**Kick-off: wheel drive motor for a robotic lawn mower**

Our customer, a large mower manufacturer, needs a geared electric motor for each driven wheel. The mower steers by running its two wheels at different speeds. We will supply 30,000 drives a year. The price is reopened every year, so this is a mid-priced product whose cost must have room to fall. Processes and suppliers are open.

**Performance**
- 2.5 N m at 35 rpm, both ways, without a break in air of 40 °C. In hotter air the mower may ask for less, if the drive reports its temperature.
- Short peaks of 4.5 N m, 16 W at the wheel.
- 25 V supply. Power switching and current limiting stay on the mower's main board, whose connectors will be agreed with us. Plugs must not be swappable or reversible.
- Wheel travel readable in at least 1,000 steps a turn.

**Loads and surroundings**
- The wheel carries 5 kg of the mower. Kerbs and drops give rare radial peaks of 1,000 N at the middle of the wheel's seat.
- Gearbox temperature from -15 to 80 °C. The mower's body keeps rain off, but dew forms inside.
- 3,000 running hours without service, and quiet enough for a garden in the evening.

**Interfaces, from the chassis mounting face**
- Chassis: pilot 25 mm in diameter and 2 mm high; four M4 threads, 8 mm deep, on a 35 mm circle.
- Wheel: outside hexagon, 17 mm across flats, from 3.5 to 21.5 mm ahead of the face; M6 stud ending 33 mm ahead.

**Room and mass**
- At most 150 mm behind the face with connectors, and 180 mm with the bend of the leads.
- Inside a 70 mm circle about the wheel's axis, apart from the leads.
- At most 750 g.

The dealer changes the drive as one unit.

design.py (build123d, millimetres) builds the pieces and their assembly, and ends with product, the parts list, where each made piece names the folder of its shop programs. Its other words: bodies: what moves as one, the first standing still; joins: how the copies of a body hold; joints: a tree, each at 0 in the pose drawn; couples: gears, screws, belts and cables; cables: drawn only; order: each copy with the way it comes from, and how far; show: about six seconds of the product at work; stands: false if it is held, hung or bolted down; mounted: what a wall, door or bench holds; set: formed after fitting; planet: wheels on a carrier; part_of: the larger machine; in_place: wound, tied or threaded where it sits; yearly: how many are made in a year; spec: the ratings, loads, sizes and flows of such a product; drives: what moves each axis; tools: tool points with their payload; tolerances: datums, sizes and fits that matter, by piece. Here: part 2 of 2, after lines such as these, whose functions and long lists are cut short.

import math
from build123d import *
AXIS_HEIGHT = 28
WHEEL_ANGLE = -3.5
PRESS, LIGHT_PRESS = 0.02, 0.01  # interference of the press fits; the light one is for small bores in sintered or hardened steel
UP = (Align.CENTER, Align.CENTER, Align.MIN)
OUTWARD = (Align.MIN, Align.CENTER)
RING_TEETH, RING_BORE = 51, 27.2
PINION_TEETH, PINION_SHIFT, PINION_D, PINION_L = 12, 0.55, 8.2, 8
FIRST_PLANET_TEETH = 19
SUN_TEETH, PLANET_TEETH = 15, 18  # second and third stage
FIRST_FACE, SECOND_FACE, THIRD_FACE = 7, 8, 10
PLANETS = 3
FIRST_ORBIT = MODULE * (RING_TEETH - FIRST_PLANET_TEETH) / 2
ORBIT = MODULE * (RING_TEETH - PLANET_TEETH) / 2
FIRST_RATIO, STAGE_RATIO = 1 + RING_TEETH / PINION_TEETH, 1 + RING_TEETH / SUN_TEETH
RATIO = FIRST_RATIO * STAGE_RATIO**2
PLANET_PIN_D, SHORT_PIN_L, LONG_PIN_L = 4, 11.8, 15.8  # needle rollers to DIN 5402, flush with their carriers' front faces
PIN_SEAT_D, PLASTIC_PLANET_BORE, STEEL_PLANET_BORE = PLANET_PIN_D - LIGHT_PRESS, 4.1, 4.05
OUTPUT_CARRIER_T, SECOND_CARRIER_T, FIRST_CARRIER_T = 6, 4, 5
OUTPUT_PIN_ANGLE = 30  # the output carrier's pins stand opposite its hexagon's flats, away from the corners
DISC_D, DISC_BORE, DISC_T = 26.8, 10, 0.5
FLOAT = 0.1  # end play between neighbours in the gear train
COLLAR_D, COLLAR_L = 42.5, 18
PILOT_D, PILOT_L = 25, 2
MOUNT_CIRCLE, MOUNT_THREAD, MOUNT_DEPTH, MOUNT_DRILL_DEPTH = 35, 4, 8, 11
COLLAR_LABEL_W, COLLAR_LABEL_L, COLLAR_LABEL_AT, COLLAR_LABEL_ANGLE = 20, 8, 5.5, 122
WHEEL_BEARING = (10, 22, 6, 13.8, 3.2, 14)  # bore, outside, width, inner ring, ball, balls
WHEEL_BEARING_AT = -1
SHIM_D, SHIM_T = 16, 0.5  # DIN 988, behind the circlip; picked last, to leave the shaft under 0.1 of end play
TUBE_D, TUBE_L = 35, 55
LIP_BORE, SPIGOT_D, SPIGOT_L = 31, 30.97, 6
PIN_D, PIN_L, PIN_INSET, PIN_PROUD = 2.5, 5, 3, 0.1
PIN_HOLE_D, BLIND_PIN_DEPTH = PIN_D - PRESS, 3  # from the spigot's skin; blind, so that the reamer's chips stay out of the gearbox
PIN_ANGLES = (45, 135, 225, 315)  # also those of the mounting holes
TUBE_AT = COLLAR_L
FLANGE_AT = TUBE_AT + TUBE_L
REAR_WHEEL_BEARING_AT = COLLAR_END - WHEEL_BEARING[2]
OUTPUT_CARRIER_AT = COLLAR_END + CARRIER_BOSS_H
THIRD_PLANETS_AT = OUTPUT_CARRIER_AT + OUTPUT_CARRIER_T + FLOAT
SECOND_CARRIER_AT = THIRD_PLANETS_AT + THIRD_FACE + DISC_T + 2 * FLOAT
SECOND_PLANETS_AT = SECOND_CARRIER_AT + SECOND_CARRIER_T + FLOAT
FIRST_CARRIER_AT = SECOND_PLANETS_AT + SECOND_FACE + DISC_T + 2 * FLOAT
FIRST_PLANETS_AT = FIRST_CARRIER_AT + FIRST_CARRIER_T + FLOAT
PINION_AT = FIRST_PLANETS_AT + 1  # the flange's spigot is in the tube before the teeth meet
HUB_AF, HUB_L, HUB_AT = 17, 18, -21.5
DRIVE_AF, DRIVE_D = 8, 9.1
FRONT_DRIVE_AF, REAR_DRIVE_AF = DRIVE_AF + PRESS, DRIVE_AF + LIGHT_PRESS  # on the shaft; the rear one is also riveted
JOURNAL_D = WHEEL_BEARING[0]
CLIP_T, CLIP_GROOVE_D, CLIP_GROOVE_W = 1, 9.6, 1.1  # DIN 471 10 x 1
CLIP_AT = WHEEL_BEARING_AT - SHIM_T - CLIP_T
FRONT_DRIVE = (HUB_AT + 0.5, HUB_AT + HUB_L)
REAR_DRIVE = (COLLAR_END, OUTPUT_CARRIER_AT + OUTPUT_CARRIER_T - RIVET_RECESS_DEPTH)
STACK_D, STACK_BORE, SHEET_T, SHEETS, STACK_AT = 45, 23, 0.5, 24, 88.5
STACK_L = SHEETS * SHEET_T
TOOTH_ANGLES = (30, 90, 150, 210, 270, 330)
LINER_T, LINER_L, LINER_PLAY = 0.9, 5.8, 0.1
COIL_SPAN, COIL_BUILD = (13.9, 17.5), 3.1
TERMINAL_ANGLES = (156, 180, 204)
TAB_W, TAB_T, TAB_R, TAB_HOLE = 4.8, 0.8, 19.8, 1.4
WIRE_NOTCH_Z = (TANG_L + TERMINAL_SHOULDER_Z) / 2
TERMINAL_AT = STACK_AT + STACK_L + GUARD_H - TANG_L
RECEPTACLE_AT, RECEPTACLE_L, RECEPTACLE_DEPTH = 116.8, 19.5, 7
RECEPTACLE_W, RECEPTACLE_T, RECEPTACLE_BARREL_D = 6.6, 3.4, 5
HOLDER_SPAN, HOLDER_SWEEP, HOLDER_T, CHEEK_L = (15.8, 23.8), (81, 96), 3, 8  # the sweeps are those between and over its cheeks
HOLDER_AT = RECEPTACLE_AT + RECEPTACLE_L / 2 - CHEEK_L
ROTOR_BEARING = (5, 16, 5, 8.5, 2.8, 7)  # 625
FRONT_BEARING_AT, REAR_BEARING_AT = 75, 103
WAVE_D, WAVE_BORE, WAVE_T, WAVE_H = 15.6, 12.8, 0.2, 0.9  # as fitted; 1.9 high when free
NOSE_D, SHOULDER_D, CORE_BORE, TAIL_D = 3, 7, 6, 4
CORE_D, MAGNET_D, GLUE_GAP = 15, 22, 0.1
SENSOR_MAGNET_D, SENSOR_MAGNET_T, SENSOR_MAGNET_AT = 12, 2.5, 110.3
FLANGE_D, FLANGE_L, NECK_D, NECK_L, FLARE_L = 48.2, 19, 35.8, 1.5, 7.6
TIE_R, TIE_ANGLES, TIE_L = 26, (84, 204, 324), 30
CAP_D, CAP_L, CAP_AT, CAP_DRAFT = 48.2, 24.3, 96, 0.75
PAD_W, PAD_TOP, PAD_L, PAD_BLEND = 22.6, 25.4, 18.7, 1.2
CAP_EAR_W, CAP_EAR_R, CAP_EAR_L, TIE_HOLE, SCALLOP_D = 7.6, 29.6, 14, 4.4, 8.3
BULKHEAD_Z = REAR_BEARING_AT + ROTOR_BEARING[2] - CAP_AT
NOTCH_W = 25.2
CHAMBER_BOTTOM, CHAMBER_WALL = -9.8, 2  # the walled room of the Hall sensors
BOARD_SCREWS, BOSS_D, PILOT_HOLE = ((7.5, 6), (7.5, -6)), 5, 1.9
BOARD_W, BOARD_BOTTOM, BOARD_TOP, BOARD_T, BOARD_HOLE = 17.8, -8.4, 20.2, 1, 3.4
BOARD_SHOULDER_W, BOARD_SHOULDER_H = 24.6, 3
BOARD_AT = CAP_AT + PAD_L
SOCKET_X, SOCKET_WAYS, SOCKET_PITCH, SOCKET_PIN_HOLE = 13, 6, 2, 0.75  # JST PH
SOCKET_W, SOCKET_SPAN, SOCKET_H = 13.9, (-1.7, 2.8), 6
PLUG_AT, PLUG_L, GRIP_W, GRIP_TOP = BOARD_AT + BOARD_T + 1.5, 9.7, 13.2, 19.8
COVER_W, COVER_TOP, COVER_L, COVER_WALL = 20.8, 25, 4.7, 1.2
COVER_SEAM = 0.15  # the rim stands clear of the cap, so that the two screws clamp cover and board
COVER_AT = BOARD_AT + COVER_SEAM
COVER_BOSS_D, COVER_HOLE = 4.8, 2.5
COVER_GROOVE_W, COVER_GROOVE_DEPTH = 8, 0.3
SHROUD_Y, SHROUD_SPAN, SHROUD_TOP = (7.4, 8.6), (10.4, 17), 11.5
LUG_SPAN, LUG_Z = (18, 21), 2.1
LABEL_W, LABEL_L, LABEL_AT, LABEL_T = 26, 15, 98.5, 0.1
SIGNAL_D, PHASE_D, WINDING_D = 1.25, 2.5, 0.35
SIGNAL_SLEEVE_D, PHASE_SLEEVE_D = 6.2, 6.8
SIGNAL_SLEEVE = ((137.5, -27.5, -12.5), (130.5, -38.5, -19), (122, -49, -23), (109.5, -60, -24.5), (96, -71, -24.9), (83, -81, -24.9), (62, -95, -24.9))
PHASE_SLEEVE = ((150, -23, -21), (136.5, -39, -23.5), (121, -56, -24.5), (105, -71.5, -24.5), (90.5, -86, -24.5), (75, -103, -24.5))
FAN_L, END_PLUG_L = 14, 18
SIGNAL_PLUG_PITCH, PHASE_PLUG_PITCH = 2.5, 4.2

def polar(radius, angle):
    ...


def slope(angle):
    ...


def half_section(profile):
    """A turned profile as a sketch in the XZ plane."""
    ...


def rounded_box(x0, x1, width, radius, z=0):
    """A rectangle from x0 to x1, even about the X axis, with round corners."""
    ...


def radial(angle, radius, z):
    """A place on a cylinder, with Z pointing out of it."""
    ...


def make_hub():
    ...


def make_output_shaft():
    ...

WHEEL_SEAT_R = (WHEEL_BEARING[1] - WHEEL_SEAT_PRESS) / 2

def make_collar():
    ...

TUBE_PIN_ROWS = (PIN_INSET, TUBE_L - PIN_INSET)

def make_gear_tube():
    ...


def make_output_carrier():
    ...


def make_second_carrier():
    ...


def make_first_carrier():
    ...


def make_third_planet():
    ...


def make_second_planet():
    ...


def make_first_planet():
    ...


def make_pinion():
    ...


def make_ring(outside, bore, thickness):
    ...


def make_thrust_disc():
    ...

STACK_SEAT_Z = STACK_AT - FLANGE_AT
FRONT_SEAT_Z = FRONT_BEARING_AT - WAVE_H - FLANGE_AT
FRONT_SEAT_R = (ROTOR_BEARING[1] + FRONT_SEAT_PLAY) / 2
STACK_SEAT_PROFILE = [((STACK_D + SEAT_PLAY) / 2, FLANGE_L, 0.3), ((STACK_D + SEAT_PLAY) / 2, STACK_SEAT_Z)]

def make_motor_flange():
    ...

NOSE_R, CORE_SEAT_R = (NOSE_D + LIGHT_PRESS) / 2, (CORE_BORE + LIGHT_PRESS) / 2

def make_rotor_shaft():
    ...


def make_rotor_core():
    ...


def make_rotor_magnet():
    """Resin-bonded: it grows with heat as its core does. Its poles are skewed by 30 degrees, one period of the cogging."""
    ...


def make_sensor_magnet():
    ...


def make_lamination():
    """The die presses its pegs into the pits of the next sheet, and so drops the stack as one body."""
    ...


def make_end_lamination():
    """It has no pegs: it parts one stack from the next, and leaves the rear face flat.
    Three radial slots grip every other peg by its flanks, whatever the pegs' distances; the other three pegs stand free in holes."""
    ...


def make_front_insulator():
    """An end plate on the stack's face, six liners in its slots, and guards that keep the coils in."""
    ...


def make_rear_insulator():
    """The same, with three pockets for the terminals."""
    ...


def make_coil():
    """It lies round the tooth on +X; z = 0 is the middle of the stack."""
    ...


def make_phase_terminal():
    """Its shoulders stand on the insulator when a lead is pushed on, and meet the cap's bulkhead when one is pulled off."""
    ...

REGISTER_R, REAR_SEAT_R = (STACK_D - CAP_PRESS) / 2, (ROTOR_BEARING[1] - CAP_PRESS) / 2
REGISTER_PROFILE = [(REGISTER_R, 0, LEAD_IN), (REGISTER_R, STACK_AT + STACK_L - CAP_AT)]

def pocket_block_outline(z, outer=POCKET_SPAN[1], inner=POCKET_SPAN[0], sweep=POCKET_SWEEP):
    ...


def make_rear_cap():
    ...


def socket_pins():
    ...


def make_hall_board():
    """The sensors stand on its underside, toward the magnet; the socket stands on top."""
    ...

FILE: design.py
def make_sensor_cover():
    """Two screws draw its bosses down on the board, and the board on the cap."""
    plate, board_top = COVER_L - COVER_WALL, BOARD_T - COVER_SEAM
    with BuildPart() as cover:
        extrude(rounded_box(CHAMBER_BOTTOM, COVER_TOP, COVER_W, 2.2), COVER_L, taper=1)
        fillet(cover.faces().sort_by(Axis.Z)[-1].edges(), 0.7)
        with BuildSketch(Plane.XY.offset(LUG_Z)):  # lugs that guide it in the cap's notch
            add(rounded_box(*LUG_SPAN, NOTCH_W - 0.4, 0.3))
        extrude(amount=COVER_L - LUG_Z - 0.5)
        extrude(rounded_box(CHAMBER_BOTTOM + COVER_WALL, COVER_TOP - COVER_WALL - COVER_GROOVE_DEPTH, COVER_W - 2 * COVER_WALL, 1.2), plate, taper=1, mode=Mode.SUBTRACT)
        extrude(rounded_box(COVER_TOP - COVER_GROOVE_DEPTH, COVER_TOP + 2, COVER_GROOVE_W, 0.2), COVER_L, taper=-1, mode=Mode.SUBTRACT)
        extrude(rounded_box(BOARD_TOP - BOARD_SHOULDER_H - 0.3, BOARD_TOP + 0.3, NOTCH_W, 0.2), board_top + 0.2, mode=Mode.SUBTRACT)
        with Locations([(x, y, board_top) for x, y in BOARD_SCREWS]):
            Cone(COVER_BOSS_D / 2, COVER_BOSS_D / 2 + 0.05, plate - board_top, align=UP)
        with BuildSketch(Plane.XY.offset(plate)):  # a rib from each boss to the wall
            with Locations([(x, math.copysign(COVER_W / 2 - 2, y)) for x, y in BOARD_SCREWS]):
                Rectangle(0.8, 2.4)
        extrude(amount=board_top + 0.3 - plate)
        with Locations(BOARD_SCREWS):
            Hole(COVER_HOLE / 2)
        for side in (1, -1):
            with BuildSketch(Plane.XY.offset(COVER_L)):  # guard wall beside the plug
                with Locations((SHROUD_SPAN[0], side * sum(SHROUD_Y) / 2)):
                    Rectangle(SHROUD_SPAN[1] - SHROUD_SPAN[0], SHROUD_Y[1] - SHROUD_Y[0], align=OUTWARD)
            extrude(amount=SHROUD_TOP - COVER_L, taper=0.75)
        chamfer(cover.edges().group_by(Axis.Z)[-1].filter_by(Axis.Y).group_by(Axis.X)[0], 1.2)
        extrude(rounded_box(SOCKET_X + SOCKET_SPAN[0] - 0.3, SOCKET_X + SOCKET_SPAN[1] + 0.3, SOCKET_W + 0.6, 0.3, plate), COVER_WALL, mode=Mode.SUBTRACT)
    return cover.part


def make_phase_holder():
    """It ties the phase receptacles together in their order. Its cheeks clasp the pockets' block, and land on it if the holder is put on one tab aside."""
    inner, outer = HOLDER_SPAN
    with BuildPart() as holder:
        extrude(pocket_block_outline(0, outer, inner, HOLDER_SWEEP[1]), CHEEK_L + HOLDER_T, taper=1)
        extrude(pocket_block_outline(0, outer + 3, inner - 3, HOLDER_SWEEP[0]), CHEEK_L, taper=1, mode=Mode.SUBTRACT)
        with Locations([polar(TAB_R, a) for a in TERMINAL_ANGLES]):
            Hole((RECEPTACLE_BARREL_D + GLUE_GAP) / 2)
    return holder.part


# ---------------------------------------------------------------- bought parts

def make_inner_ring(bearing):
    bore, outside, width, ring, ball, _ = bearing
    with BuildPart() as inner:
        revolve(half_section([(bore / 2, 0, 0.2), (ring / 2, 0), (ring / 2, width), (bore / 2, width, 0.2)]), Axis.Z)
        with Locations((0, 0, width / 2)):  # raceway
            Torus((bore + outside) / 4, ball / 2 + 0.02, mode=Mode.SUBTRACT)
    return inner.part


def make_outer_ring(bearing):
    """With the balls and both seals."""
    bore, outside, width, ring, ball, balls = bearing
    r, land, lip = outside / 2, (bore + outside - ring) / 2, ring / 2 + 0.05
    half = [(land, 0.6), (lip, 0.6), (lip, 0.3), (land, 0.3), (land, 0), (r, 0, 0.3)]
    with BuildPart() as outer:
        revolve(half_section(half + [(x, width - z, *size) for x, z, *size in reversed(half)]), Axis.Z)
        with Locations((0, 0, width / 2)), PolarLocations((bore + outside) / 4, balls):
            Sphere(ball / 2, rotation=(0, 0, 90))
    return outer.part


def make_circlip():
    inner, lug, gap, wide = CLIP_GROOVE_D / 2, 3.3, 2.4, 3
    with BuildPart() as ring:
        with BuildSketch() as flat:
            with Locations((0, 0.36)):
                Circle(inner + 1.44)
            with Locations([(side * (gap + wide) / 2, -0.6 * inner) for side in (1, -1)]):
                Rectangle(wide, inner + lug, align=(Align.CENTER, Align.MAX))
            Circle(inner + lug, mode=Mode.INTERSECT)
            Circle(inner, mode=Mode.SUBTRACT)
            Rectangle(gap, inner + 2 * lug, align=(Align.CENTER, Align.MAX), mode=Mode.SUBTRACT)
            fillet(flat.vertices(), 0.27)
            with Locations([(side * (gap + wide) / 2, -6) for side in (1, -1)]):
                Circle(0.75, mode=Mode.SUBTRACT)
        extrude(amount=CLIP_T)
    return ring.part


def make_wave_washer():
    wave = (WAVE_H - WAVE_T) / 2
    rim = lambda r: Edge.make_spline([(*polar(r, a), wave + polar(wave, 3 * a)[0]) for a in range(0, 360, 10)], periodic=True)
    with BuildPart() as washer:
        extrude(Face.make_surface_from_curves(rim(WAVE_BORE / 2), rim(WAVE_D / 2)), WAVE_T, dir=(0, 0, 1))
    return washer.part


def make_pin(d, length):
    with BuildPart() as pin:
        revolve(half_section([(0, 0), (d / 2, 0, d / 10), (d / 2, length, d / 10), (0, length)]), Axis.Z)
    return pin.part


def make_pan_screw(d, length, head_d, head_h, point):
    with BuildPart() as screw:
        Cylinder(head_d / 2, head_h, align=UP)
        fillet(screw.edges().sort_by(Axis.Z)[-1], 0.55 * head_h)
        revolve(half_section([(0, 0), (d / 2, 0), (d / 2, point[1] - length), (point[0] / 2, -length), (0, -length)]), Axis.Z)
        for turn in (0, 90):  # cross recess
            with BuildSketch(Plane.XZ.rotated((0, 0, turn))):
                Polygon((-0.55 * d, head_h), (-0.15 * d, 0.25 * head_h), (0.15 * d, 0.25 * head_h), (0.55 * d, head_h), align=None)
            extrude(amount=d / 9, both=True, mode=Mode.SUBTRACT)
    return screw.part


def socket_mouth(play, z):
    """The socket's hollow, with the keyway that lets the plug in one way only."""
    with BuildSketch(Plane.XY.offset(z)) as mouth:
        add(rounded_box(SOCKET_X + SOCKET_SPAN[0] + 0.5 + play, SOCKET_X + SOCKET_SPAN[1] - 1 - play, SOCKET_W - 1.2 - 2 * play, 0.1))
        add(rounded_box(SOCKET_X, SOCKET_X + SOCKET_SPAN[1] - 0.4 - play, 6 - 2 * play, 0.1))
    return mouth.sketch


def make_signal_socket():
    floor = PLUG_AT - BOARD_AT - BOARD_T
    with BuildPart() as socket:
        extrude(rounded_box(SOCKET_X + SOCKET_SPAN[0], SOCKET_X + SOCKET_SPAN[1], SOCKET_W, 0.2), SOCKET_H)
        extrude(socket_mouth(0, floor), SOCKET_H, mode=Mode.SUBTRACT)
        with Locations([(x, y, -3) for x, y in socket_pins()]):
            Cylinder(0.32, SOCKET_H + 2, align=UP)
    return socket.part


def make_signal_plug():
    with BuildPart() as plug:
        extrude(socket_mouth(0, 0), PLUG_L)
        with BuildSketch(Plane.XY.offset(PLUG_L)) as grip:  # the arched grip
            with BuildLine():
                shoulder = GRIP_TOP - 2.6
                Polyline((shoulder, GRIP_W / 2), (SOCKET_X - 1.8, GRIP_W / 2), (SOCKET_X - 1.8, -GRIP_W / 2), (shoulder, -GRIP_W / 2))
                ThreePointArc((shoulder, -GRIP_W / 2), (GRIP_TOP, 0), (shoulder, GRIP_W / 2))
            make_face()
            fillet(grip.vertices(), 1)
        extrude(amount=1.4, dir=(0, 0, -1))
        with Locations(socket_pins()):
            Hole(0.32, 3.8)
        with Locations([(x, y, PLUG_L) for x, y in socket_pins()]):
            Hole(SIGNAL_D / 2 + 0.1, 3)
    return plug.part


def make_receptacle():
    with BuildPart() as receptacle:
        extrude(rounded_box(-RECEPTACLE_T / 2, RECEPTACLE_T / 2, RECEPTACLE_W, 0.8), RECEPTACLE_L / 2)
        with Locations((0, 0, RECEPTACLE_L / 2)):
            Cylinder(RECEPTACLE_BARREL_D / 2, RECEPTACLE_L / 2, align=UP)
        fillet(receptacle.edges().sort_by(Axis.Z)[-1], 0.6)
        Box(TAB_T - 2 * PRESS, TAB_W, RECEPTACLE_DEPTH, align=UP, mode=Mode.SUBTRACT)  # its rolled springs pinch the tab
        with Locations((0, 0, RECEPTACLE_L)):
            Hole(PHASE_D / 2 + 0.15, 5)
    return receptacle.part


def make_label():
    """Blank film on the pad; its far end reaches over to the screw ear. z = 0 is its front edge."""
    lean = (LABEL_AT - CAP_AT) * slope(CAP_DRAFT)
    top = PAD_TOP - lean + LABEL_T / 2
    with BuildPart() as label:
        with BuildSketch():
            with BuildLine():
                FilletPolyline((top, 10.2), (top, -10.6), (top - 0.8, -13.2), (top - 0.8, -16.4), radius=3)
            trace(line_width=LABEL_T)
        extrude(amount=LABEL_L, dir=(-slope(CAP_DRAFT), 0, 1))
        with BuildSketch(Plane.YZ):
            with Locations((-3.1, LABEL_L / 2)):
                RectangleRounded(LABEL_W, LABEL_L - 0.1, 1.8)
        extrude(amount=CAP_D, mode=Mode.INTERSECT)
    return label.part


def make_collar_label():
    """Blank foil round the collar, about +X."""
    with BuildPart() as label:
        add(make_ring(COLLAR_D + 2 * LABEL_T, COLLAR_D, COLLAR_LABEL_L))
        with BuildSketch(Plane.YZ):
            with Locations((0, COLLAR_LABEL_L / 2)):
                RectangleRounded(COLLAR_LABEL_W, COLLAR_LABEL_L - 0.1, 1.2)
        extrude(amount=COLLAR_D, mode=Mode.INTERSECT)
    return label.part


def course(points):
    """A sleeve's centre line, in the product's frame."""
    return Edge.make_spline([(x, y, AXIS_HEIGHT + z) for x, y, z in points])


def make_end_plug(ways, pitch, wire_d):
    """A keyed, latched plug for the mower's main board; the leads come in at z = 0, and X is up."""
    height = pitch + 1.4
    with BuildPart() as plug:
        extrude(rounded_box(-height / 2, height / 2, ways * pitch + 1.2, 0.4), END_PLUG_L * 0.55)
        with BuildSketch() as nose:
            with GridLocations(0, pitch, 1, ways):
                Rectangle(pitch - 0.5, pitch - 0.5)
            chamfer(nose.vertices().group_by(Axis.X)[0].sort_by(Axis.Y)[:2], pitch / 5)
        extrude(amount=END_PLUG_L)
        with BuildSketch(Plane.XZ):  # latch
            Polygon((height / 2, 6), (height / 2 + 1.2, 6), (height / 2 + 1.6, 2), (height / 2 + 2.6, 2), (height / 2 + 2.2, 15), (height / 2 + 0.6, 15),
                    (height / 2 + 0.6, 13.5), (height / 2 + 1.2, 13.5), (height / 2 + 1.2, 8), (height / 2, 8), align=None)
        extrude(amount=1.7, both=True)
        with GridLocations(0, pitch, 1, ways):
            Hole(wire_d / 2 + 0.15, 4)
        with Locations((0, 0, END_PLUG_L)), GridLocations(0, pitch, 1, ways):
            Hole(pitch / 5, 5)
    return plug.part


# ---------------------------------------------------------------- places

def at(station, angle=0, radius=0, spin=0):
    """A place on the motor: so far along the axis, turned about it, moved out from it, and turned about itself."""
    return Location(Plane((station, 0, AXIS_HEIGHT), x_dir=(0, 0, 1), z_dir=(1, 0, 0))) * Rot(0, 0, angle) * Pos(radius, 0, 0) * Rot(0, 0, spin)


def point(station, angle=0, radius=0):
    return list(at(station, angle, radius).position)


def way(along=0, out=0, around=0, angle=0):
    """A direction on the motor, at that angle about the axis."""
    (c, s) = polar(1, angle)
    return [along, -out * s - around * c, out * c - around * s]


def end_plug_place(points, pitch):
    path = course(points)
    ahead = Vector((path % 1).X, (path % 1).Y).normalized()
    spot = path @ 1 + ahead * FAN_L
    return Plane((spot.X, spot.Y, pitch / 2 + 0.7), x_dir=(0, 0, 1), z_dir=ahead)


THIRD_ANGLE = WHEEL_ANGLE + OUTPUT_PIN_ANGLE
SECOND_ANGLE, FIRST_ANGLE, ROTOR_ANGLE = THIRD_ANGLE * STAGE_RATIO, THIRD_ANGLE * STAGE_RATIO**2, THIRD_ANGLE * RATIO
STAGES = {  # carrier's body and joint, its angle, planets' station, orbit, teeth
    "Third": ("wheel", THIRD_ANGLE, THIRD_PLANETS_AT, ORBIT, PLANET_TEETH),
    "Second": ("second carrier", SECOND_ANGLE, SECOND_PLANETS_AT, ORBIT, PLANET_TEETH),
    "First": ("first carrier", FIRST_ANGLE, FIRST_PLANETS_AT, FIRST_ORBIT, FIRST_PLANET_TEETH)}


def planet_places(stage, station=None):
    _, angle, planets_at, orbit, teeth = STAGES[stage]
    return [at(planets_at if station is None else station, angle + k * 360 / PLANETS, orbit, -angle * RING_TEETH / teeth) for k in range(PLANETS)]


if __name__ == "__main__":
    housing_pin, short_pin, long_pin = make_pin(PIN_D, PIN_L), make_pin(PLANET_PIN_D, SHORT_PIN_L), make_pin(PLANET_PIN_D, LONG_PIN_L)
    first_planet, second_planet, third_planet, disc = make_first_planet(), make_second_planet(), make_third_planet(), make_thrust_disc()
    lamination, coil, terminal, receptacle = make_lamination(), make_coil(), make_phase_terminal(), make_receptacle()
    wheel_inner, wheel_outer = make_inner_ring(WHEEL_BEARING), make_outer_ring(WHEEL_BEARING)
    rotor_inner, rotor_outer = make_inner_ring(ROTOR_BEARING), make_outer_ring(ROTOR_BEARING)
    tie_screw, board_screw = make_pan_screw(MOUNT_THREAD, TIE_L, 8, 3.1, (3.1, 0.5)), make_pan_screw(2.2, 9.5, 4.2, 1.8, (0.4, 1.8))
    short_pin_places = planet_places("Second", SECOND_CARRIER_AT) + planet_places("First", FIRST_CARRIER_AT)
    assembly = Compound(children=[
        at(0) * make_collar(),  # Collar-1
        *[at(station) * wheel_outer for station in (WHEEL_BEARING_AT, REAR_WHEEL_BEARING_AT)],  # Wheel bearing outer ring
        *[at(station) * wheel_inner for station in (WHEEL_BEARING_AT, REAR_WHEEL_BEARING_AT)],  # Wheel bearing inner ring
        at(0, WHEEL_ANGLE) * make_output_shaft(),  # Output shaft-1
        at(HUB_AT, WHEEL_ANGLE) * make_hub(),  # Hub-1
        at(CLIP_AT, WHEEL_ANGLE - 30) * make_circlip(),  # Circlip-1
        at(WHEEL_BEARING_AT - SHIM_T) * make_ring(SHIM_D, JOURNAL_D + 0.1, SHIM_T),  # Shim ring-1
        at(OUTPUT_CARRIER_AT, WHEEL_ANGLE) * make_output_carrier(),  # Output carrier-1
        at(TUBE_AT) * make_gear_tube(),  # Gear tube-1
        *[at(TUBE_AT) * radial(a, TUBE_D / 2 + PIN_PROUD - PIN_L, z) * housing_pin for z in TUBE_PIN_ROWS for a in PIN_ANGLES],  # Housing pin
        *[place * long_pin for place in planet_places("Third", OUTPUT_CARRIER_AT)],  # Long planet pin
        *[place * third_planet for place in planet_places("Third")],  # Third planet
        at(SECOND_CARRIER_AT, SECOND_ANGLE) * make_second_carrier(),  # Second carrier-1
        *[place * short_pin for place in short_pin_places],  # Short planet pin
        *[place * second_planet for place in planet_places("Second")],  # Second planet
        at(FIRST_CARRIER_AT, FIRST_ANGLE) * make_first_carrier(),  # First carrier-1
        *[place * first_planet for place in planet_places("First")],  # First planet
        *[at(face - DISC_T) * disc for face in (SECOND_CARRIER_AT - FLOAT, FIRST_CARRIER_AT - FLOAT, FLANGE_AT - SPIGOT_L)],  # Thrust disc
        at(FLANGE_AT) * make_motor_flange(),  # Motor flange-1
        at(PINION_AT, ROTOR_ANGLE) * make_pinion(),  # Pinion-1
        at(PINION_AT) * make_rotor_shaft(),  # Rotor shaft-1
        at(STACK_AT) * make_rotor_core(),  # Rotor core-1
        at(STACK_AT) * make_rotor_magnet(),  # Rotor magnet-1
        at(SENSOR_MAGNET_AT) * make_sensor_magnet(),  # Sensor magnet-1
        *[at(station) * rotor_inner for station in (FRONT_BEARING_AT, REAR_BEARING_AT)],  # Rotor bearing inner ring
        *[at(station) * rotor_outer for station in (FRONT_BEARING_AT, REAR_BEARING_AT)],  # Rotor bearing outer ring
        at(FRONT_BEARING_AT - WAVE_H) * make_wave_washer(),  # Wave washer-1
        *[at(STACK_AT + k * SHEET_T) * lamination for k in range(SHEETS - 1)],  # Stator lamination
        at(STACK_AT + STACK_L - SHEET_T) * make_end_lamination(),  # End lamination-1
        at(STACK_AT) * Rot(180, 0, 0) * make_front_insulator(),  # Front insulator-1
        at(STACK_AT + STACK_L) * make_rear_insulator(),  # Rear insulator-1
        *[at(STACK_AT + STACK_L / 2, a) * coil for a in TOOTH_ANGLES],  # Stator coil
        *[at(TERMINAL_AT, a) * terminal for a in TERMINAL_ANGLES],  # Phase terminal
        at(CAP_AT) * make_rear_cap(),  # Rear cap-1
        *[at(CAP_AT + CAP_EAR_L, a, TIE_R) * tie_screw for a in TIE_ANGLES],  # Tie screw, thread lock
        at(BOARD_AT) * make_hall_board(),  # Hall board-1
        at(BOARD_AT + BOARD_T) * make_signal_socket(),  # Signal socket-1
        *[at(COVER_AT + COVER_L) * Pos(x, y) * board_screw for x, y in BOARD_SCREWS],  # Board screw
        at(COVER_AT) * make_sensor_cover(),  # Sensor cover-1
        at(PLUG_AT) * make_signal_plug(),  # Signal plug-1
        *[at(RECEPTACLE_AT, a, TAB_R) * receptacle for a in TERMINAL_ANGLES],  # Phase receptacle
        at(HOLDER_AT) * make_phase_holder(),  # Phase holder-1
        at(LABEL_AT) * make_label(),  # Label-1
        at(COLLAR_LABEL_AT, COLLAR_LABEL_ANGLE) * make_collar_label(),  # Collar label-1
        Location(end_plug_place(SIGNAL_SLEEVE, SIGNAL_PLUG_PITCH)) * make_end_plug(SOCKET_WAYS, SIGNAL_PLUG_PITCH, SIGNAL_D),  # Signal end plug-1
        Location(end_plug_place(PHASE_SLEEVE, PHASE_PLUG_PITCH)) * make_end_plug(len(TERMINAL_ANGLES), PHASE_PLUG_PITCH, PHASE_D),  # Phase end plug-1
    ])


def copies(name, numbers):
    return [f"{name}-{n}" for n in (range(1, numbers + 1) if isinstance(numbers, int) else numbers)]


def made(folder, material, finish):
    return {"folder": folder, "material": material, "finish": finish}


def bought(name, material, finish, grams, **more):
    return {"bought": name, "material": material, "finish": finish, "grams": grams, **more}


def put(names, way_in, travel, **more):
    return {"put": [names] if isinstance(names, str) else names, "from": way_in, "travel": travel, **more}


def pin_holes(radius, z):
    """Drilled 0.1 under in each piece, and reamed through tube and spigot together once the tube is seated."""
    return [{"at": [*polar(radius, a), z + PIN_HOLE_D / 2], "size": "JS7", "position": 0.02} for a in PIN_ANGLES]


def fit(radius, z, size, **more):
    """A round face about the piece's axis, named on the side away from the key and the pad."""
    return {"at": [-radius, 0, z], "size": size, **more}


def flats(across, z, place=0.012):
    return [{"at": [0, side * across / 2, z], "place": place} for side in (1, -1)]


def pin_seats(orbit, thickness, pin_angle=0):
    """0.006 to 0.016 tight on the rollers."""
    return [{"at": [*polar(orbit, pin_angle + k * 360 / PLANETS), thickness / 2], "size": [-0.006, 0.002], "position": 0.04} for k in range(PLANETS)]


def hinge(name, on, place):
    return {"name": name, "type": "hinge", "on": on, "moves": name, "at": list(place.position), "axis": REAR}


FRONT, REAR = [-1, 0, 0], [1, 0, 0]
GENERAL = "ISO 2768-mK"
SLEEVE_STOPS = (0, 0.15, 0.3, 0.5, 0.75, 1)
SINTERED, BEARING_STEEL = "sintered steel", "bearing steel 100Cr6"
SEALED_6900, SEALED_625 = "full-complement ball bearing 6900-2RS, 10 x 22 x 6, 14 balls, C3, static rating 2 kN", "ball bearing 625-2RS, 5 x 16 x 5"
PLANET_JOINTS = [(f"{stage.lower()} planet {k + 1}", f"{stage} planet-{k + 1}", stage, place) for stage in STAGES for k, place in enumerate(planet_places(stage))]


def winding(*stops):
    """Enamelled wire through (station, angle, radius, direction along, direction around)."""
    return {"d": WINDING_D, "finish": "copper", "through": [["frame", point(x, a, r), way(along, 0, around, a)] for x, a, r, along, around in stops]}


def coil_link(start, end, station, radius, face):
    """From one coil's head, round the axis at that station, to another's."""
    turn, out = math.copysign(1, end - start), math.copysign(1, station - face)
    between = range(int(start + 15 * turn), int(end - 10 * turn), int(30 * turn))
    return winding((face, start, radius, out, turn), *[(station, a, radius, 0, turn) for a in between], (face, end, radius, -out, turn))


def lead(d, colour, start, bends, run, offset, pitch, way_index):
    """From its plug on the motor, through its bends, along its sleeve and into the plug at the far end."""
    path, plug = course(run), end_plug_place(run, pitch)
    spots = [Vector(start), *(Vector(x, y, AXIS_HEIGHT + z) for x, y, z in bends)]
    inside = []
    for share in SLEEVE_STOPS:
        ahead = path % share
        side = Vector(0, 0, 1).cross(ahead).normalized()
        inside.append((path @ share + side * offset[0] + ahead.cross(side) * offset[1], ahead))
    spots.append(inside[0][0])
    free = [(b, ((b - a).normalized() + (c - b).normalized()).normalized()) for a, b, c in zip(spots, spots[1:], spots[2:])]
    stops = [(spots[0], Vector(REAR)), *free, *inside, (plug.from_local_coords((0, way_index * pitch, 0)), plug.z_dir)]
    return {"d": d, "finish": f"{colour} plastic", "through": [["frame", [round(v, 2) for v in p], [round(v, 3) for v in t]] for p, t in stops]}


def sleeve(points, d):
    path = course(points)
    return {"d": d, "finish": "black plastic", "through": [["frame", list(path @ share), list(path % share)] for share in SLEEVE_STOPS]}


SIGNAL_LEADS = {  # colour: bends, place in the sleeve, way of the far plug
    "yellow": (((136, 0, 11), (139.5, -10, 5), (140, -19, -3)), (-0.7, 1.2), 0.5),
    "#1c8fd0": (((137, -1.5, 9.5), (142, -8.5, 3), (141.5, -18.5, -4.5)), (-1.4, 0), 2.5),
    "#10a878": (((137.5, -2.5, 8), (143, -9.5, 1.5), (142, -19.5, -4)), (0.7, 1.2), -0.5),
    "#8a5546": (((135.5, -3.5, 9.5), (140.5, -9, 2), (141, -17.5, -6)), (-0.7, -1.2), 1.5),
    "white": (((135, -4.5, 8), (142.5, -9.5, -0.5), (143.5, -19, -5.5)), (1.4, 0), -2.5),
    "red": (((134, -6, 10), (140.5, -9, 0), (142.5, -17, -7.5)), (0.7, -1.2), -1.5)}
PHASE_LEADS = {
    "red": (((143, -7, -18), (151, -5.5, -18), (157, -8.5, -18), (158, -15, -19)), (1.5, -0.3), -1),
    "#8a5546": (((147.5, 1.5, -16.5), (152.5, -1.5, -14.5), (155, -7.5, -14), (154.5, -14.5, -16.5)), (-0.5, 1.4), 0),
    "black": (((143.5, 6, -18.5), (151.5, 1, -18.5), (154.5, -5, -19), (153.5, -14, -20.5)), (-1, -1.2), 1)}
COIL_FRONT, COIL_REAR = STACK_AT - LINER_T - COIL_BUILD, STACK_AT + STACK_L + LINER_T + COIL_BUILD
NOTCH_AT, NOTCH_ANGLE = TERMINAL_AT + WIRE_NOTCH_Z, math.degrees(math.atan2((TAB_W + WINDING_D) / 2, TAB_R))
STACK = [*copies("Stator lamination", SHEETS - 1), "End lamination-1"]


def rings(bearing, number):
    return [f"{bearing} bearing {ring} ring-{number}" for ring in ("inner", "outer")]


product = {
    "name": "Robotic mower wheel drive motor",
    "yearly": 30000,
    "part_of": "robotic lawn mower",
    "stands": False,
    "mounted": ["Collar-1"],
    "pieces": {
        "Collar": made("collar", "aluminium 6061-T6", "aluminium"),
        "Output shaft": {**made("output_shaft", "steel C45", "bright steel"), "set": True},
        "Hub": made("hub", SINTERED, "steel"),
        "Gear tube": made("gear_tube", "steel C45", "blackened steel"),
        "Output carrier": made("output_carrier", SINTERED, "steel"),
        "Second carrier": made("second_carrier", SINTERED, "steel"),
        "First carrier": made("first_carrier", SINTERED, "steel"),
        "Third planet": made("third_planet", SINTERED, "steel"),
        "Second planet": made("second_planet", "acetal (POM)", "white plastic"),
        "First planet": made("first_planet", "acetal (POM)", "white plastic"),
        "Thrust disc": made("thrust_disc", "spring steel", "bright steel"),
        "Motor flange": made("motor_flange", "zinc", "zinc"),
        "Pinion": made("pinion", "alloy steel 42CrMo4", "steel"),
        "Rotor shaft": made("rotor_shaft", "alloy steel 42CrMo4", "bright steel"),
        "Rotor core": made("rotor_core", SINTERED, "steel"),
        "Stator lamination": made("stator_lamination", "electrical steel M400-50A", "steel"),
        "End lamination": made("end_lamination", "electrical steel M400-50A", "steel"),
        "Front insulator": made("front_insulator", "PA6-GF30", "#e8e2d0 plastic"),
        "Rear insulator": made("rear_insulator", "PA6-GF30", "#e8e2d0 plastic"),
        "Phase terminal": made("phase_terminal", "brass C260", "tin"),
        "Rear cap": made("rear_cap", "PBT-GF30", "black plastic"),  # its seats don't swell in damp air
        "Sensor cover": made("sensor_cover", "PA6", "black plastic"),
        "Phase holder": made("phase_holder", "PBT-GF30", "black plastic"),
        "Hall board": made("hall_board", "FR4", "green"),
        "Wheel bearing inner ring": bought(SEALED_6900, BEARING_STEEL, "bright steel", 3),
        "Wheel bearing outer ring": bought(SEALED_6900, BEARING_STEEL, "bright steel", 6.5),
        "Rotor bearing inner ring": bought(SEALED_625, BEARING_STEEL, "bright steel", 1.4),
        "Rotor bearing outer ring": bought(SEALED_625, BEARING_STEEL, "bright steel", 3.6),
        "Circlip": bought("shaft circlip DIN 471 10 x 1, groove 9.6 x 1.1", "spring steel", "blackened spring steel", 0.43),
        "Shim ring": bought("shim ring 10 x 16 x 0.5, steel, DIN 988", "steel strip, cold rolled", "blackened steel", 0.48),
        "Wave washer": bought("wave spring washer for bearing 625, 15.6 x 12.8 x 0.2, 1.9 high, 20 N at 0.9", "spring steel", "bright steel", 0.1, flexible=True),
        "Housing pin": {"bought": "ISO2338 2.5x5"},
        "Short planet pin": bought("hardened pin: needle roller 4 x 11.8, DIN 5402 G2, sorted 0 to -0.002", "hardened steel, 60 HRC", "ground steel", 1.15),
        "Long planet pin": bought("hardened pin: needle roller 4 x 15.8, DIN 5402 G2, sorted 0 to -0.002", "hardened steel, 60 HRC", "ground steel", 1.55),
        "Tie screw, thread lock": {"bought": "ISO7045 M4x30", "finish": "zinc steel"},  # 0.4 N m: 14 MPa under each head, which the cap's ears bear
        "Board screw": {"bought": "TAPPING 2.2x9.5"},
        "Rotor magnet": bought("ring magnet 22 x 15.1 x 12, four poles outside, skewed 30 degrees, bonded neodymium, 0.68 T, for 150 C, epoxy coated",
                               "bonded neodymium", "dark grey", 14.4),
        "Sensor magnet": bought("ring magnet 12 x 4.05 x 2.5, four poles on its face, bonded neodymium, for 150 C", "bonded neodymium", "dark grey", 1.5),
        "Stator coil": bought("enamelled copper wire 0.315, 90 turns", "copper", "copper", 3.1),
        "Signal socket": bought("6-way keyed board socket, JST PH, 2 A", "nylon, tinned brass pins", "black plastic", 0.4),
        "Signal plug": bought("6-way keyed crimp plug with grip, 2 mm pitch, 2 A", "nylon, tinned brass contacts", "black plastic", 0.7),
        "Phase receptacle": bought("insulated flat crimp terminal, receptacle 4.8 x 0.8, 15 A", "tinned brass in nylon", "#f0e4e0 plastic", 0.8),
        "Label": bought("self-adhesive label 26 x 15", "polyester film", "white plastic", 0.05, flexible=True),
        "Collar label": bought("self-adhesive label 20 x 8", "metallised polyester film", "aluminium", 0.02, flexible=True),
        "Signal end plug": bought("6-way keyed crimp plug with latch, 2.5 mm pitch, 3 A", "nylon, tinned brass contacts", "white plastic", 1.3),
        "Phase end plug": bought("3-way keyed crimp plug with latch, 4.2 mm pitch, 9 A", "nylon, tinned brass contacts", "white plastic", 1.8),
    },
    "bodies": {
        "frame": ["Collar-1"],
        "wheel": ["Output shaft-1", "Hub-1", "Circlip-1", "Shim ring-1", "Output carrier-1", *copies("Wheel bearing inner ring", 2),
                  *copies("Long planet pin", 3)],
        "second carrier": ["Second carrier-1", *copies("Short planet pin", 3)],
        "first carrier": ["First carrier-1", *copies("Short planet pin", (4, 5, 6))],
        "rotor": ["Rotor shaft-1", "Rotor core-1", "Rotor magnet-1", "Sensor magnet-1", "Pinion-1", *copies("Rotor bearing inner ring", 2)],
        **{name: [copy] for name, copy, _, _ in PLANET_JOINTS},
    },
    "joins": [
        # the ball bearings' inner rings are drawn size on size; their bores are up to 0.008 under, a light press on js5
        *[[ring, "Collar-1", "press"] for ring in copies("Wheel bearing outer ring", 2)],
        *[[ring, "Output shaft-1", "press"] for ring in copies("Wheel bearing inner ring", 2)], ["Circlip-1", "Output shaft-1", "snap"],
        ["Hub-1", "Output shaft-1", "press"], ["Output carrier-1", "Output shaft-1", "press"], ["Output shaft-1", "Output carrier-1", "stake"],
        *[[pin, "Output carrier-1", "press"] for pin in copies("Long planet pin", 3)],
        *[[pin, "Second carrier-1" if k < PLANETS else "First carrier-1", "press"] for k, pin in enumerate(copies("Short planet pin", 6))],
        *[[pin, other, "press"] for k, pin in enumerate(copies("Housing pin", 8)) for other in ("Gear tube-1", "Collar-1" if k < 4 else "Motor flange-1")],
        ["Pinion-1", "Rotor shaft-1", "press"], ["Rotor core-1", "Rotor shaft-1", "press"],
        ["Rotor magnet-1", "Rotor core-1", "glue"], ["Sensor magnet-1", "Rotor shaft-1", "glue"],
        *[[ring, "Rotor shaft-1", "press"] for ring in copies("Rotor bearing inner ring", 2)], ["Rotor bearing outer ring-2", "Rear cap-1", "press"],
        *[[sheet, next_sheet, "press"] for sheet, next_sheet in zip(STACK, STACK[1:])],  # by their interlocks
        ["Rear cap-1", STACK[-1], "press"],
        *[[blade, "Rear insulator-1", "press"] for blade in copies("Phase terminal", 3)],
        ["Signal socket-1", "Hall board-1", "solder"],
        # receptacles and plug hold by their contact springs, and pull off by hand
        *[[f"Phase receptacle-{n}", f"Phase terminal-{n}", "press"] for n in (1, 2, 3)], ["Signal plug-1", "Signal socket-1", "press"],
        *[[f"Phase receptacle-{n}", "Phase holder-1", "glue"] for n in (1, 2, 3)],
        ["Label-1", "Rear cap-1", "glue"], ["Collar label-1", "Collar-1", "glue"],
    ],

    "joints": [
        *[hinge(name, "frame", at(station)) for name, station in (
            ("wheel", WHEEL_BEARING_AT + 3), ("second carrier", SECOND_CARRIER_AT), ("first carrier", FIRST_CARRIER_AT), ("rotor", STACK_AT))],
        *[hinge(name, STAGES[stage][0], place) for name, _, stage, place in PLANET_JOINTS],
    ],
    "couples": [
        {"follows": "second carrier", "drive": "wheel", "ratio": STAGE_RATIO, "between": ["Second carrier-1", "Third planet-1"], "planet": True},
        {"follows": "first carrier", "drive": "second carrier", "ratio": STAGE_RATIO, "between": ["First carrier-1", "Second planet-1"], "planet": True},
        {"follows": "rotor", "drive": "first carrier", "ratio": FIRST_RATIO, "between": ["Pinion-1", "First planet-1"], "planet": True},
        *[{"follows": name, "drive": STAGES[stage][0], "ratio": -RING_TEETH / STAGES[stage][4], "between": [copy, "Gear tube-1"], "planet": True}
          for name, copy, stage, _ in PLANET_JOINTS],
    ],
    # The motor has 0.037 N m/A and 4.0 ohms when cold, and turns at 3,560 rpm; the gearing's efficiency is 73 %.
    # The controller's current limit of 2.1 A sets the peak torque: 4.5 N m at the worst rotor angle, up to 5.0 at others.
    # In air over 40 C the controller lowers the lasting torque by the thermistor.
    # Shorted phases slow the wheel; nothing holds it without power.
    "drives": [{"joint": "wheel", "by": ["Stator lamination-12", "Rotor magnet-1"], "rated": 2.5, "peak": 4.5, "speed": 210, "brake": False}],
    "tools": [{"on": "Hub-1", "at": point(HUB_AT + HUB_L / 2), "payload_kg": 5}],
    # Rails, both from the mower's main board, which also holds the bridge, the current limit and the stop circuit:
    #   25 V, 1.1 A rated, 2.1 A peak with the motor warm: three phases by the red, brown and black leads to the tabs, and on to six coils in star
    #   5 V, 20 mA: red and brown light leads to the Hall board
    # Hall outputs: yellow, blue and green. Thermistor: white. No brake, fan or stop button belongs to this unit.
    "cables": [
        *[lead(SIGNAL_D, colour, (PLUG_AT + PLUG_L, -y, AXIS_HEIGHT + x), bends, SIGNAL_SLEEVE, offset, SIGNAL_PLUG_PITCH, index)
          for (x, y), (colour, (bends, offset, index)) in zip(socket_pins(), SIGNAL_LEADS.items())],
        *[lead(PHASE_D, colour, point(RECEPTACLE_AT + RECEPTACLE_L, angle, TAB_R), bends, PHASE_SLEEVE, offset, PHASE_PLUG_PITCH, index)
          for angle, (colour, (bends, offset, index)) in zip(TERMINAL_ANGLES, PHASE_LEADS.items())],
        sleeve(SIGNAL_SLEEVE, SIGNAL_SLEEVE_D), sleeve(PHASE_SLEEVE, PHASE_SLEEVE_D),
        # from each terminal's notch, where it is soldered, to its first coil
        *[{"d": WINDING_D, "finish": "copper", "through": [
            ["frame", point(NOTCH_AT, a, TAB_R), way(0, -1, 0, a)], ["frame", point(COIL_REAR, a, 15), way(-1, -1, 0, a)]]}
          for a in (TERMINAL_ANGLES[0] - NOTCH_ANGLE, TERMINAL_ANGLES[2] + NOTCH_ANGLE)],
        {"d": WINDING_D, "finish": "copper", "through": [
            ["frame", point(NOTCH_AT, TERMINAL_ANGLES[1] + NOTCH_ANGLE, TAB_R), way(0, -1, 0, TERMINAL_ANGLES[1])],
            *[["frame", point(NOTCH_AT - 0.8, a, 17.6), way(0, 0, 1, a)] for a in (200, 225, 250)],
            ["frame", point(COIL_REAR, 266, 16), way(-1, -1, 1, 266)]]},
        # from each first coil to the one opposite, and the bridge that makes the star point
        coil_link(150, 330, COIL_FRONT - 0.6, 14.9, COIL_FRONT), coil_link(210, 30, COIL_FRONT - 0.6, 15.5, COIL_FRONT),
        coil_link(270, 450, COIL_FRONT - 0.6, 16.1, COIL_FRONT),
        coil_link(330, 390, COIL_REAR + 0.6, 15.5, COIL_REAR), coil_link(30, 90, COIL_REAR + 0.6, 15.5, COIL_REAR),
    ],
    "order": [
        {"put": ["Collar-1"]},
        put(rings("Wheel", 2), REAR, 15),
        {"group": "output", "steps": [
            {"put": ["Output carrier-1"]}, put(copies("Long planet pin", 3), REAR, 20), put("Output shaft-1", FRONT, 15)]},  # and riveted over
        put("@output", REAR, 65),  # a sleeve through the empty front seat backs the inner ring
        put(rings("Wheel", 1), FRONT, 45),  # pressed on both rings at once
        put("Shim ring-1", FRONT, 40),
        put("Circlip-1", FRONT, 40),
        put("Hub-1", FRONT, 35),  # while the shaft's end can stand on an anvil: no press force passes the bearings
        put("Gear tube-1", REAR, 30),
        *[put(f"Housing pin-{k + 1}", way(0, 1, 0, a), 12) for k, a in enumerate(PIN_ANGLES)],  # each hole is reamed through both pieces and sucked clean first
        put(copies("Third planet", 3), REAR, 50),  # each stage goes in greased, and is turned until its teeth drop in; the grease is not drawn
        put("Thrust disc-1", REAR, 40),
        {"group": "second stage", "steps": [{"put": ["Second carrier-1"]}, put(copies("Short planet pin", 3), REAR, 15)]},
        put("@second stage", REAR, 50),
        put(copies("Second planet", 3), REAR, 35),
        put("Thrust disc-2", REAR, 25),
        {"group": "first stage", "steps": [{"put": ["First carrier-1"]}, put(copies("Short planet pin", (4, 5, 6)), REAR, 15)]},
        put("@first stage", REAR, 35),
        put(copies("First planet", 3), REAR, 20),
        put("Thrust disc-3", REAR, 15),
        {"group": "stator", "steps": [
            {"put": STACK[:1]}, *[put(sheet, REAR, 12) for sheet in STACK[1:]],  # stacked in the die
            put("Front insulator-1", FRONT, 12), put("Rear insulator-1", REAR, 12),
            {"put": copies("Stator coil", 6), "in_place": "wound"}, put(copies("Phase terminal", 3), REAR, 12)]},
        {"group": "rotor", "steps": [
            {"put": ["Rotor shaft-1"]}, put("Rotor core-1", REAR, 30), put("Rotor magnet-1", REAR, 30),
            put(rings("Rotor", 1), FRONT, 25), put("Pinion-1", FRONT, 15)]},
        {"group": "cap", "steps": [
            {"put": ["Rear cap-1"]}, put(rings("Rotor", 2), FRONT, 15), put("@rotor", FRONT, 25),  # a sleeve backs the inner ring
            put("Sensor magnet-1", REAR, 20)]},  # glued in a jig, pole to pole with the middle of the rotor's magnet
        {"group": "board", "steps": [{"put": ["Hall board-1"]}, put("Signal socket-1", REAR, 8)]},
        {"group": "motor", "steps": [
            {"put": ["Motor flange-1"]}, put("Wave washer-1", REAR, 20), put("@stator", REAR, 15),
            put("@cap", REAR, 65),  # the cap holds the rotor's tail, and the flange's bore guides its front bearing
            put(copies("Tie screw, thread lock", 3), REAR, 45),
            put("@board", REAR, 15), put("Sensor cover-1", REAR, 15), put(copies("Board screw", 2), REAR, 20)]},
        put("@motor", REAR, 15),  # tested first; it is turned on its spigot until the pinion drops in
        *[put(f"Housing pin-{k + 5}", way(0, 1, 0, a), 20) for k, a in enumerate(PIN_ANGLES)],  # reamed together, as at the front
        put("Signal plug-1", REAR, 15),
        {"group": "phase plug", "steps": [
            {"put": ["Phase holder-1"]}, put(copies("Phase receptacle", 3), FRONT, 15)]},  # the leads go through it before their far plug is put on
        put("@phase plug", REAR, 15),
        put(["Signal end plug-1", "Phase end plug-1"], [0, 0, 1], 15),  # they come crimped on the leads, with plug and receptacles
        put("Label-1", [0, 0, 1], 10),
        put("Collar label-1", way(0, 1, 0, COLLAR_LABEL_ANGLE), 10),
    ],
    "tolerances": {
        "Collar": {"general": GENERAL, "datums": [[COLLAR_D / 2 - 1, 0, 0], [PILOT_D / 2, 0, -PILOT_L / 2]], "features": [
            fit(PILOT_D / 2, -PILOT_L / 2, "h8"), fit(SPIGOT_D / 2, COLLAR_L + PIN_INSET, "js7", position=0.03),
            *[fit(WHEEL_SEAT_R, station + 3, "JS7", position=0.025, ra=0.8) for station in (WHEEL_BEARING_AT, REAR_WHEEL_BEARING_AT)],
            *pin_holes(SPIGOT_D / 2 - 2, COLLAR_L + PIN_INSET)]},
        "Gear tube": {"general": GENERAL, "datums": [[TUBE_D / 2 - 1, 0, 0], [LIP_BORE / 2, 0, PIN_INSET]], "features": [
            *[fit(LIP_BORE / 2, z, "H7", position=0.03) for z in TUBE_PIN_ROWS], *[hole for z in TUBE_PIN_ROWS for hole in pin_holes(LIP_BORE / 2 + 1, z)]]},
        "Motor flange": {"general": GENERAL, "datums": [[NECK_D / 2 - 1, 0, 0], [SPIGOT_D / 2, 0, -PIN_INSET]], "features": [
            fit(SPIGOT_D / 2, -PIN_INSET, "js7"), fit(FRONT_SEAT_R, FRONT_SEAT_Z + 3, "JS7", position=0.03, ra=0.8),
            fit(STACK_SEAT_PROFILE[1][0], STACK_SEAT_Z + 1, "JS7", position=0.03), *pin_holes(SPIGOT_D / 2 - 2, -PIN_INSET)]},
        "Rear cap": {"general": GENERAL, "datums": [[0.4 - REGISTER_R, 0, REGISTER_PROFILE[1][1]], [-REGISTER_R, 0, 2]], "features": [
            fit(REGISTER_R, 2, "JS8"), fit(REAR_SEAT_R, BULKHEAD_Z - 2, "JS8", position=0.03)]},
        **{name: {"general": GENERAL, "features": [fit(STACK_D / 2, SHEET_T / 2, [-0.04, 0.035])]} for name in ("Stator lamination", "End lamination")},
        "Output shaft": {"general": GENERAL, "features": [
            fit(JOURNAL_D / 2, COLLAR_L, "js5", ra=0.4), *flats(FRONT_DRIVE_AF, FRONT_DRIVE[0] + 3), *flats(REAR_DRIVE_AF, REAR_DRIVE[0] + 3)]},
        "Hub": {"general": GENERAL, "features": flats(DRIVE_AF, HUB_L / 2)},
        "Output carrier": {"general": GENERAL, "features": [*flats(DRIVE_AF, OUTPUT_CARRIER_T / 2, 0.008), *pin_seats(ORBIT, OUTPUT_CARRIER_T, OUTPUT_PIN_ANGLE)]},
        "Second carrier": {"general": GENERAL, "features": pin_seats(ORBIT, SECOND_CARRIER_T)},
        "First carrier": {"general": GENERAL, "features": pin_seats(FIRST_ORBIT, FIRST_CARRIER_T)},
        "Third planet": {"general": GENERAL, "features": [fit(STEEL_PLANET_BORE / 2, THIRD_FACE / 2, "JS7", ra=0.4)]},
        "Second planet": {"general": GENERAL, "features": [fit(PLASTIC_PLANET_BORE / 2, SECOND_FACE / 2, "JS11")]},
        "First planet": {"general": GENERAL, "features": [fit(PLASTIC_PLANET_BORE / 2, FIRST_FACE / 2, "JS11")]},
        "Pinion": {"general": GENERAL, "features": [fit(NOSE_D / 2, PINION_L / 2, "JS5")]},
        "Rotor core": {"general": GENERAL, "features": [fit(CORE_BORE / 2, STACK_L / 2, [-0.006, 0.002])]},
        "Rotor shaft": {"general": GENERAL, "features": [
            fit(NOSE_R, PINION_L / 2, "js5"), fit(CORE_SEAT_R, STACK_AT + STACK_L / 2 - PINION_AT, "js5"), fit(TAIL_D / 2, SENSOR_MAGNET_AT + 1 - PINION_AT, "h7"),
            *[fit(ROTOR_BEARING[0] / 2, station + 2 - PINION_AT, "js5", ra=0.4) for station in (FRONT_BEARING_AT, REAR_BEARING_AT)]]},
        "together": [["Gear tube", "Collar"], ["Gear tube", "Motor flange"]],
    },
    "show": [{"move": {"wheel": 420}, "seconds": 2.5, "steady": True}, {"move": {"wheel": 330}, "seconds": 1},
             {"move": {"wheel": 720}, "seconds": 2.5, "steady": True}],
    "spec": {
        "grams": 660,
        "volts": 25, "watts": 16, "celsius": [-15, 80], "rpm": 3560,
        "mates": [["Output shaft-1", "M6"], ["Collar-1", "PCD 35"]],
        # The 1,000 N are a rare peak: over the span of 19 they put 1.76 kN on the front 6900 and 0.76 kN on the rear one, against 2 kN each.
        "loads": [{"on": "Hub-1", "newtons": 1000, "way": [0, 0, 1], "at": point(HUB_AT + HUB_L / 2)}, {"joint": "wheel", "newton_metres": 4.5}],
    },
}
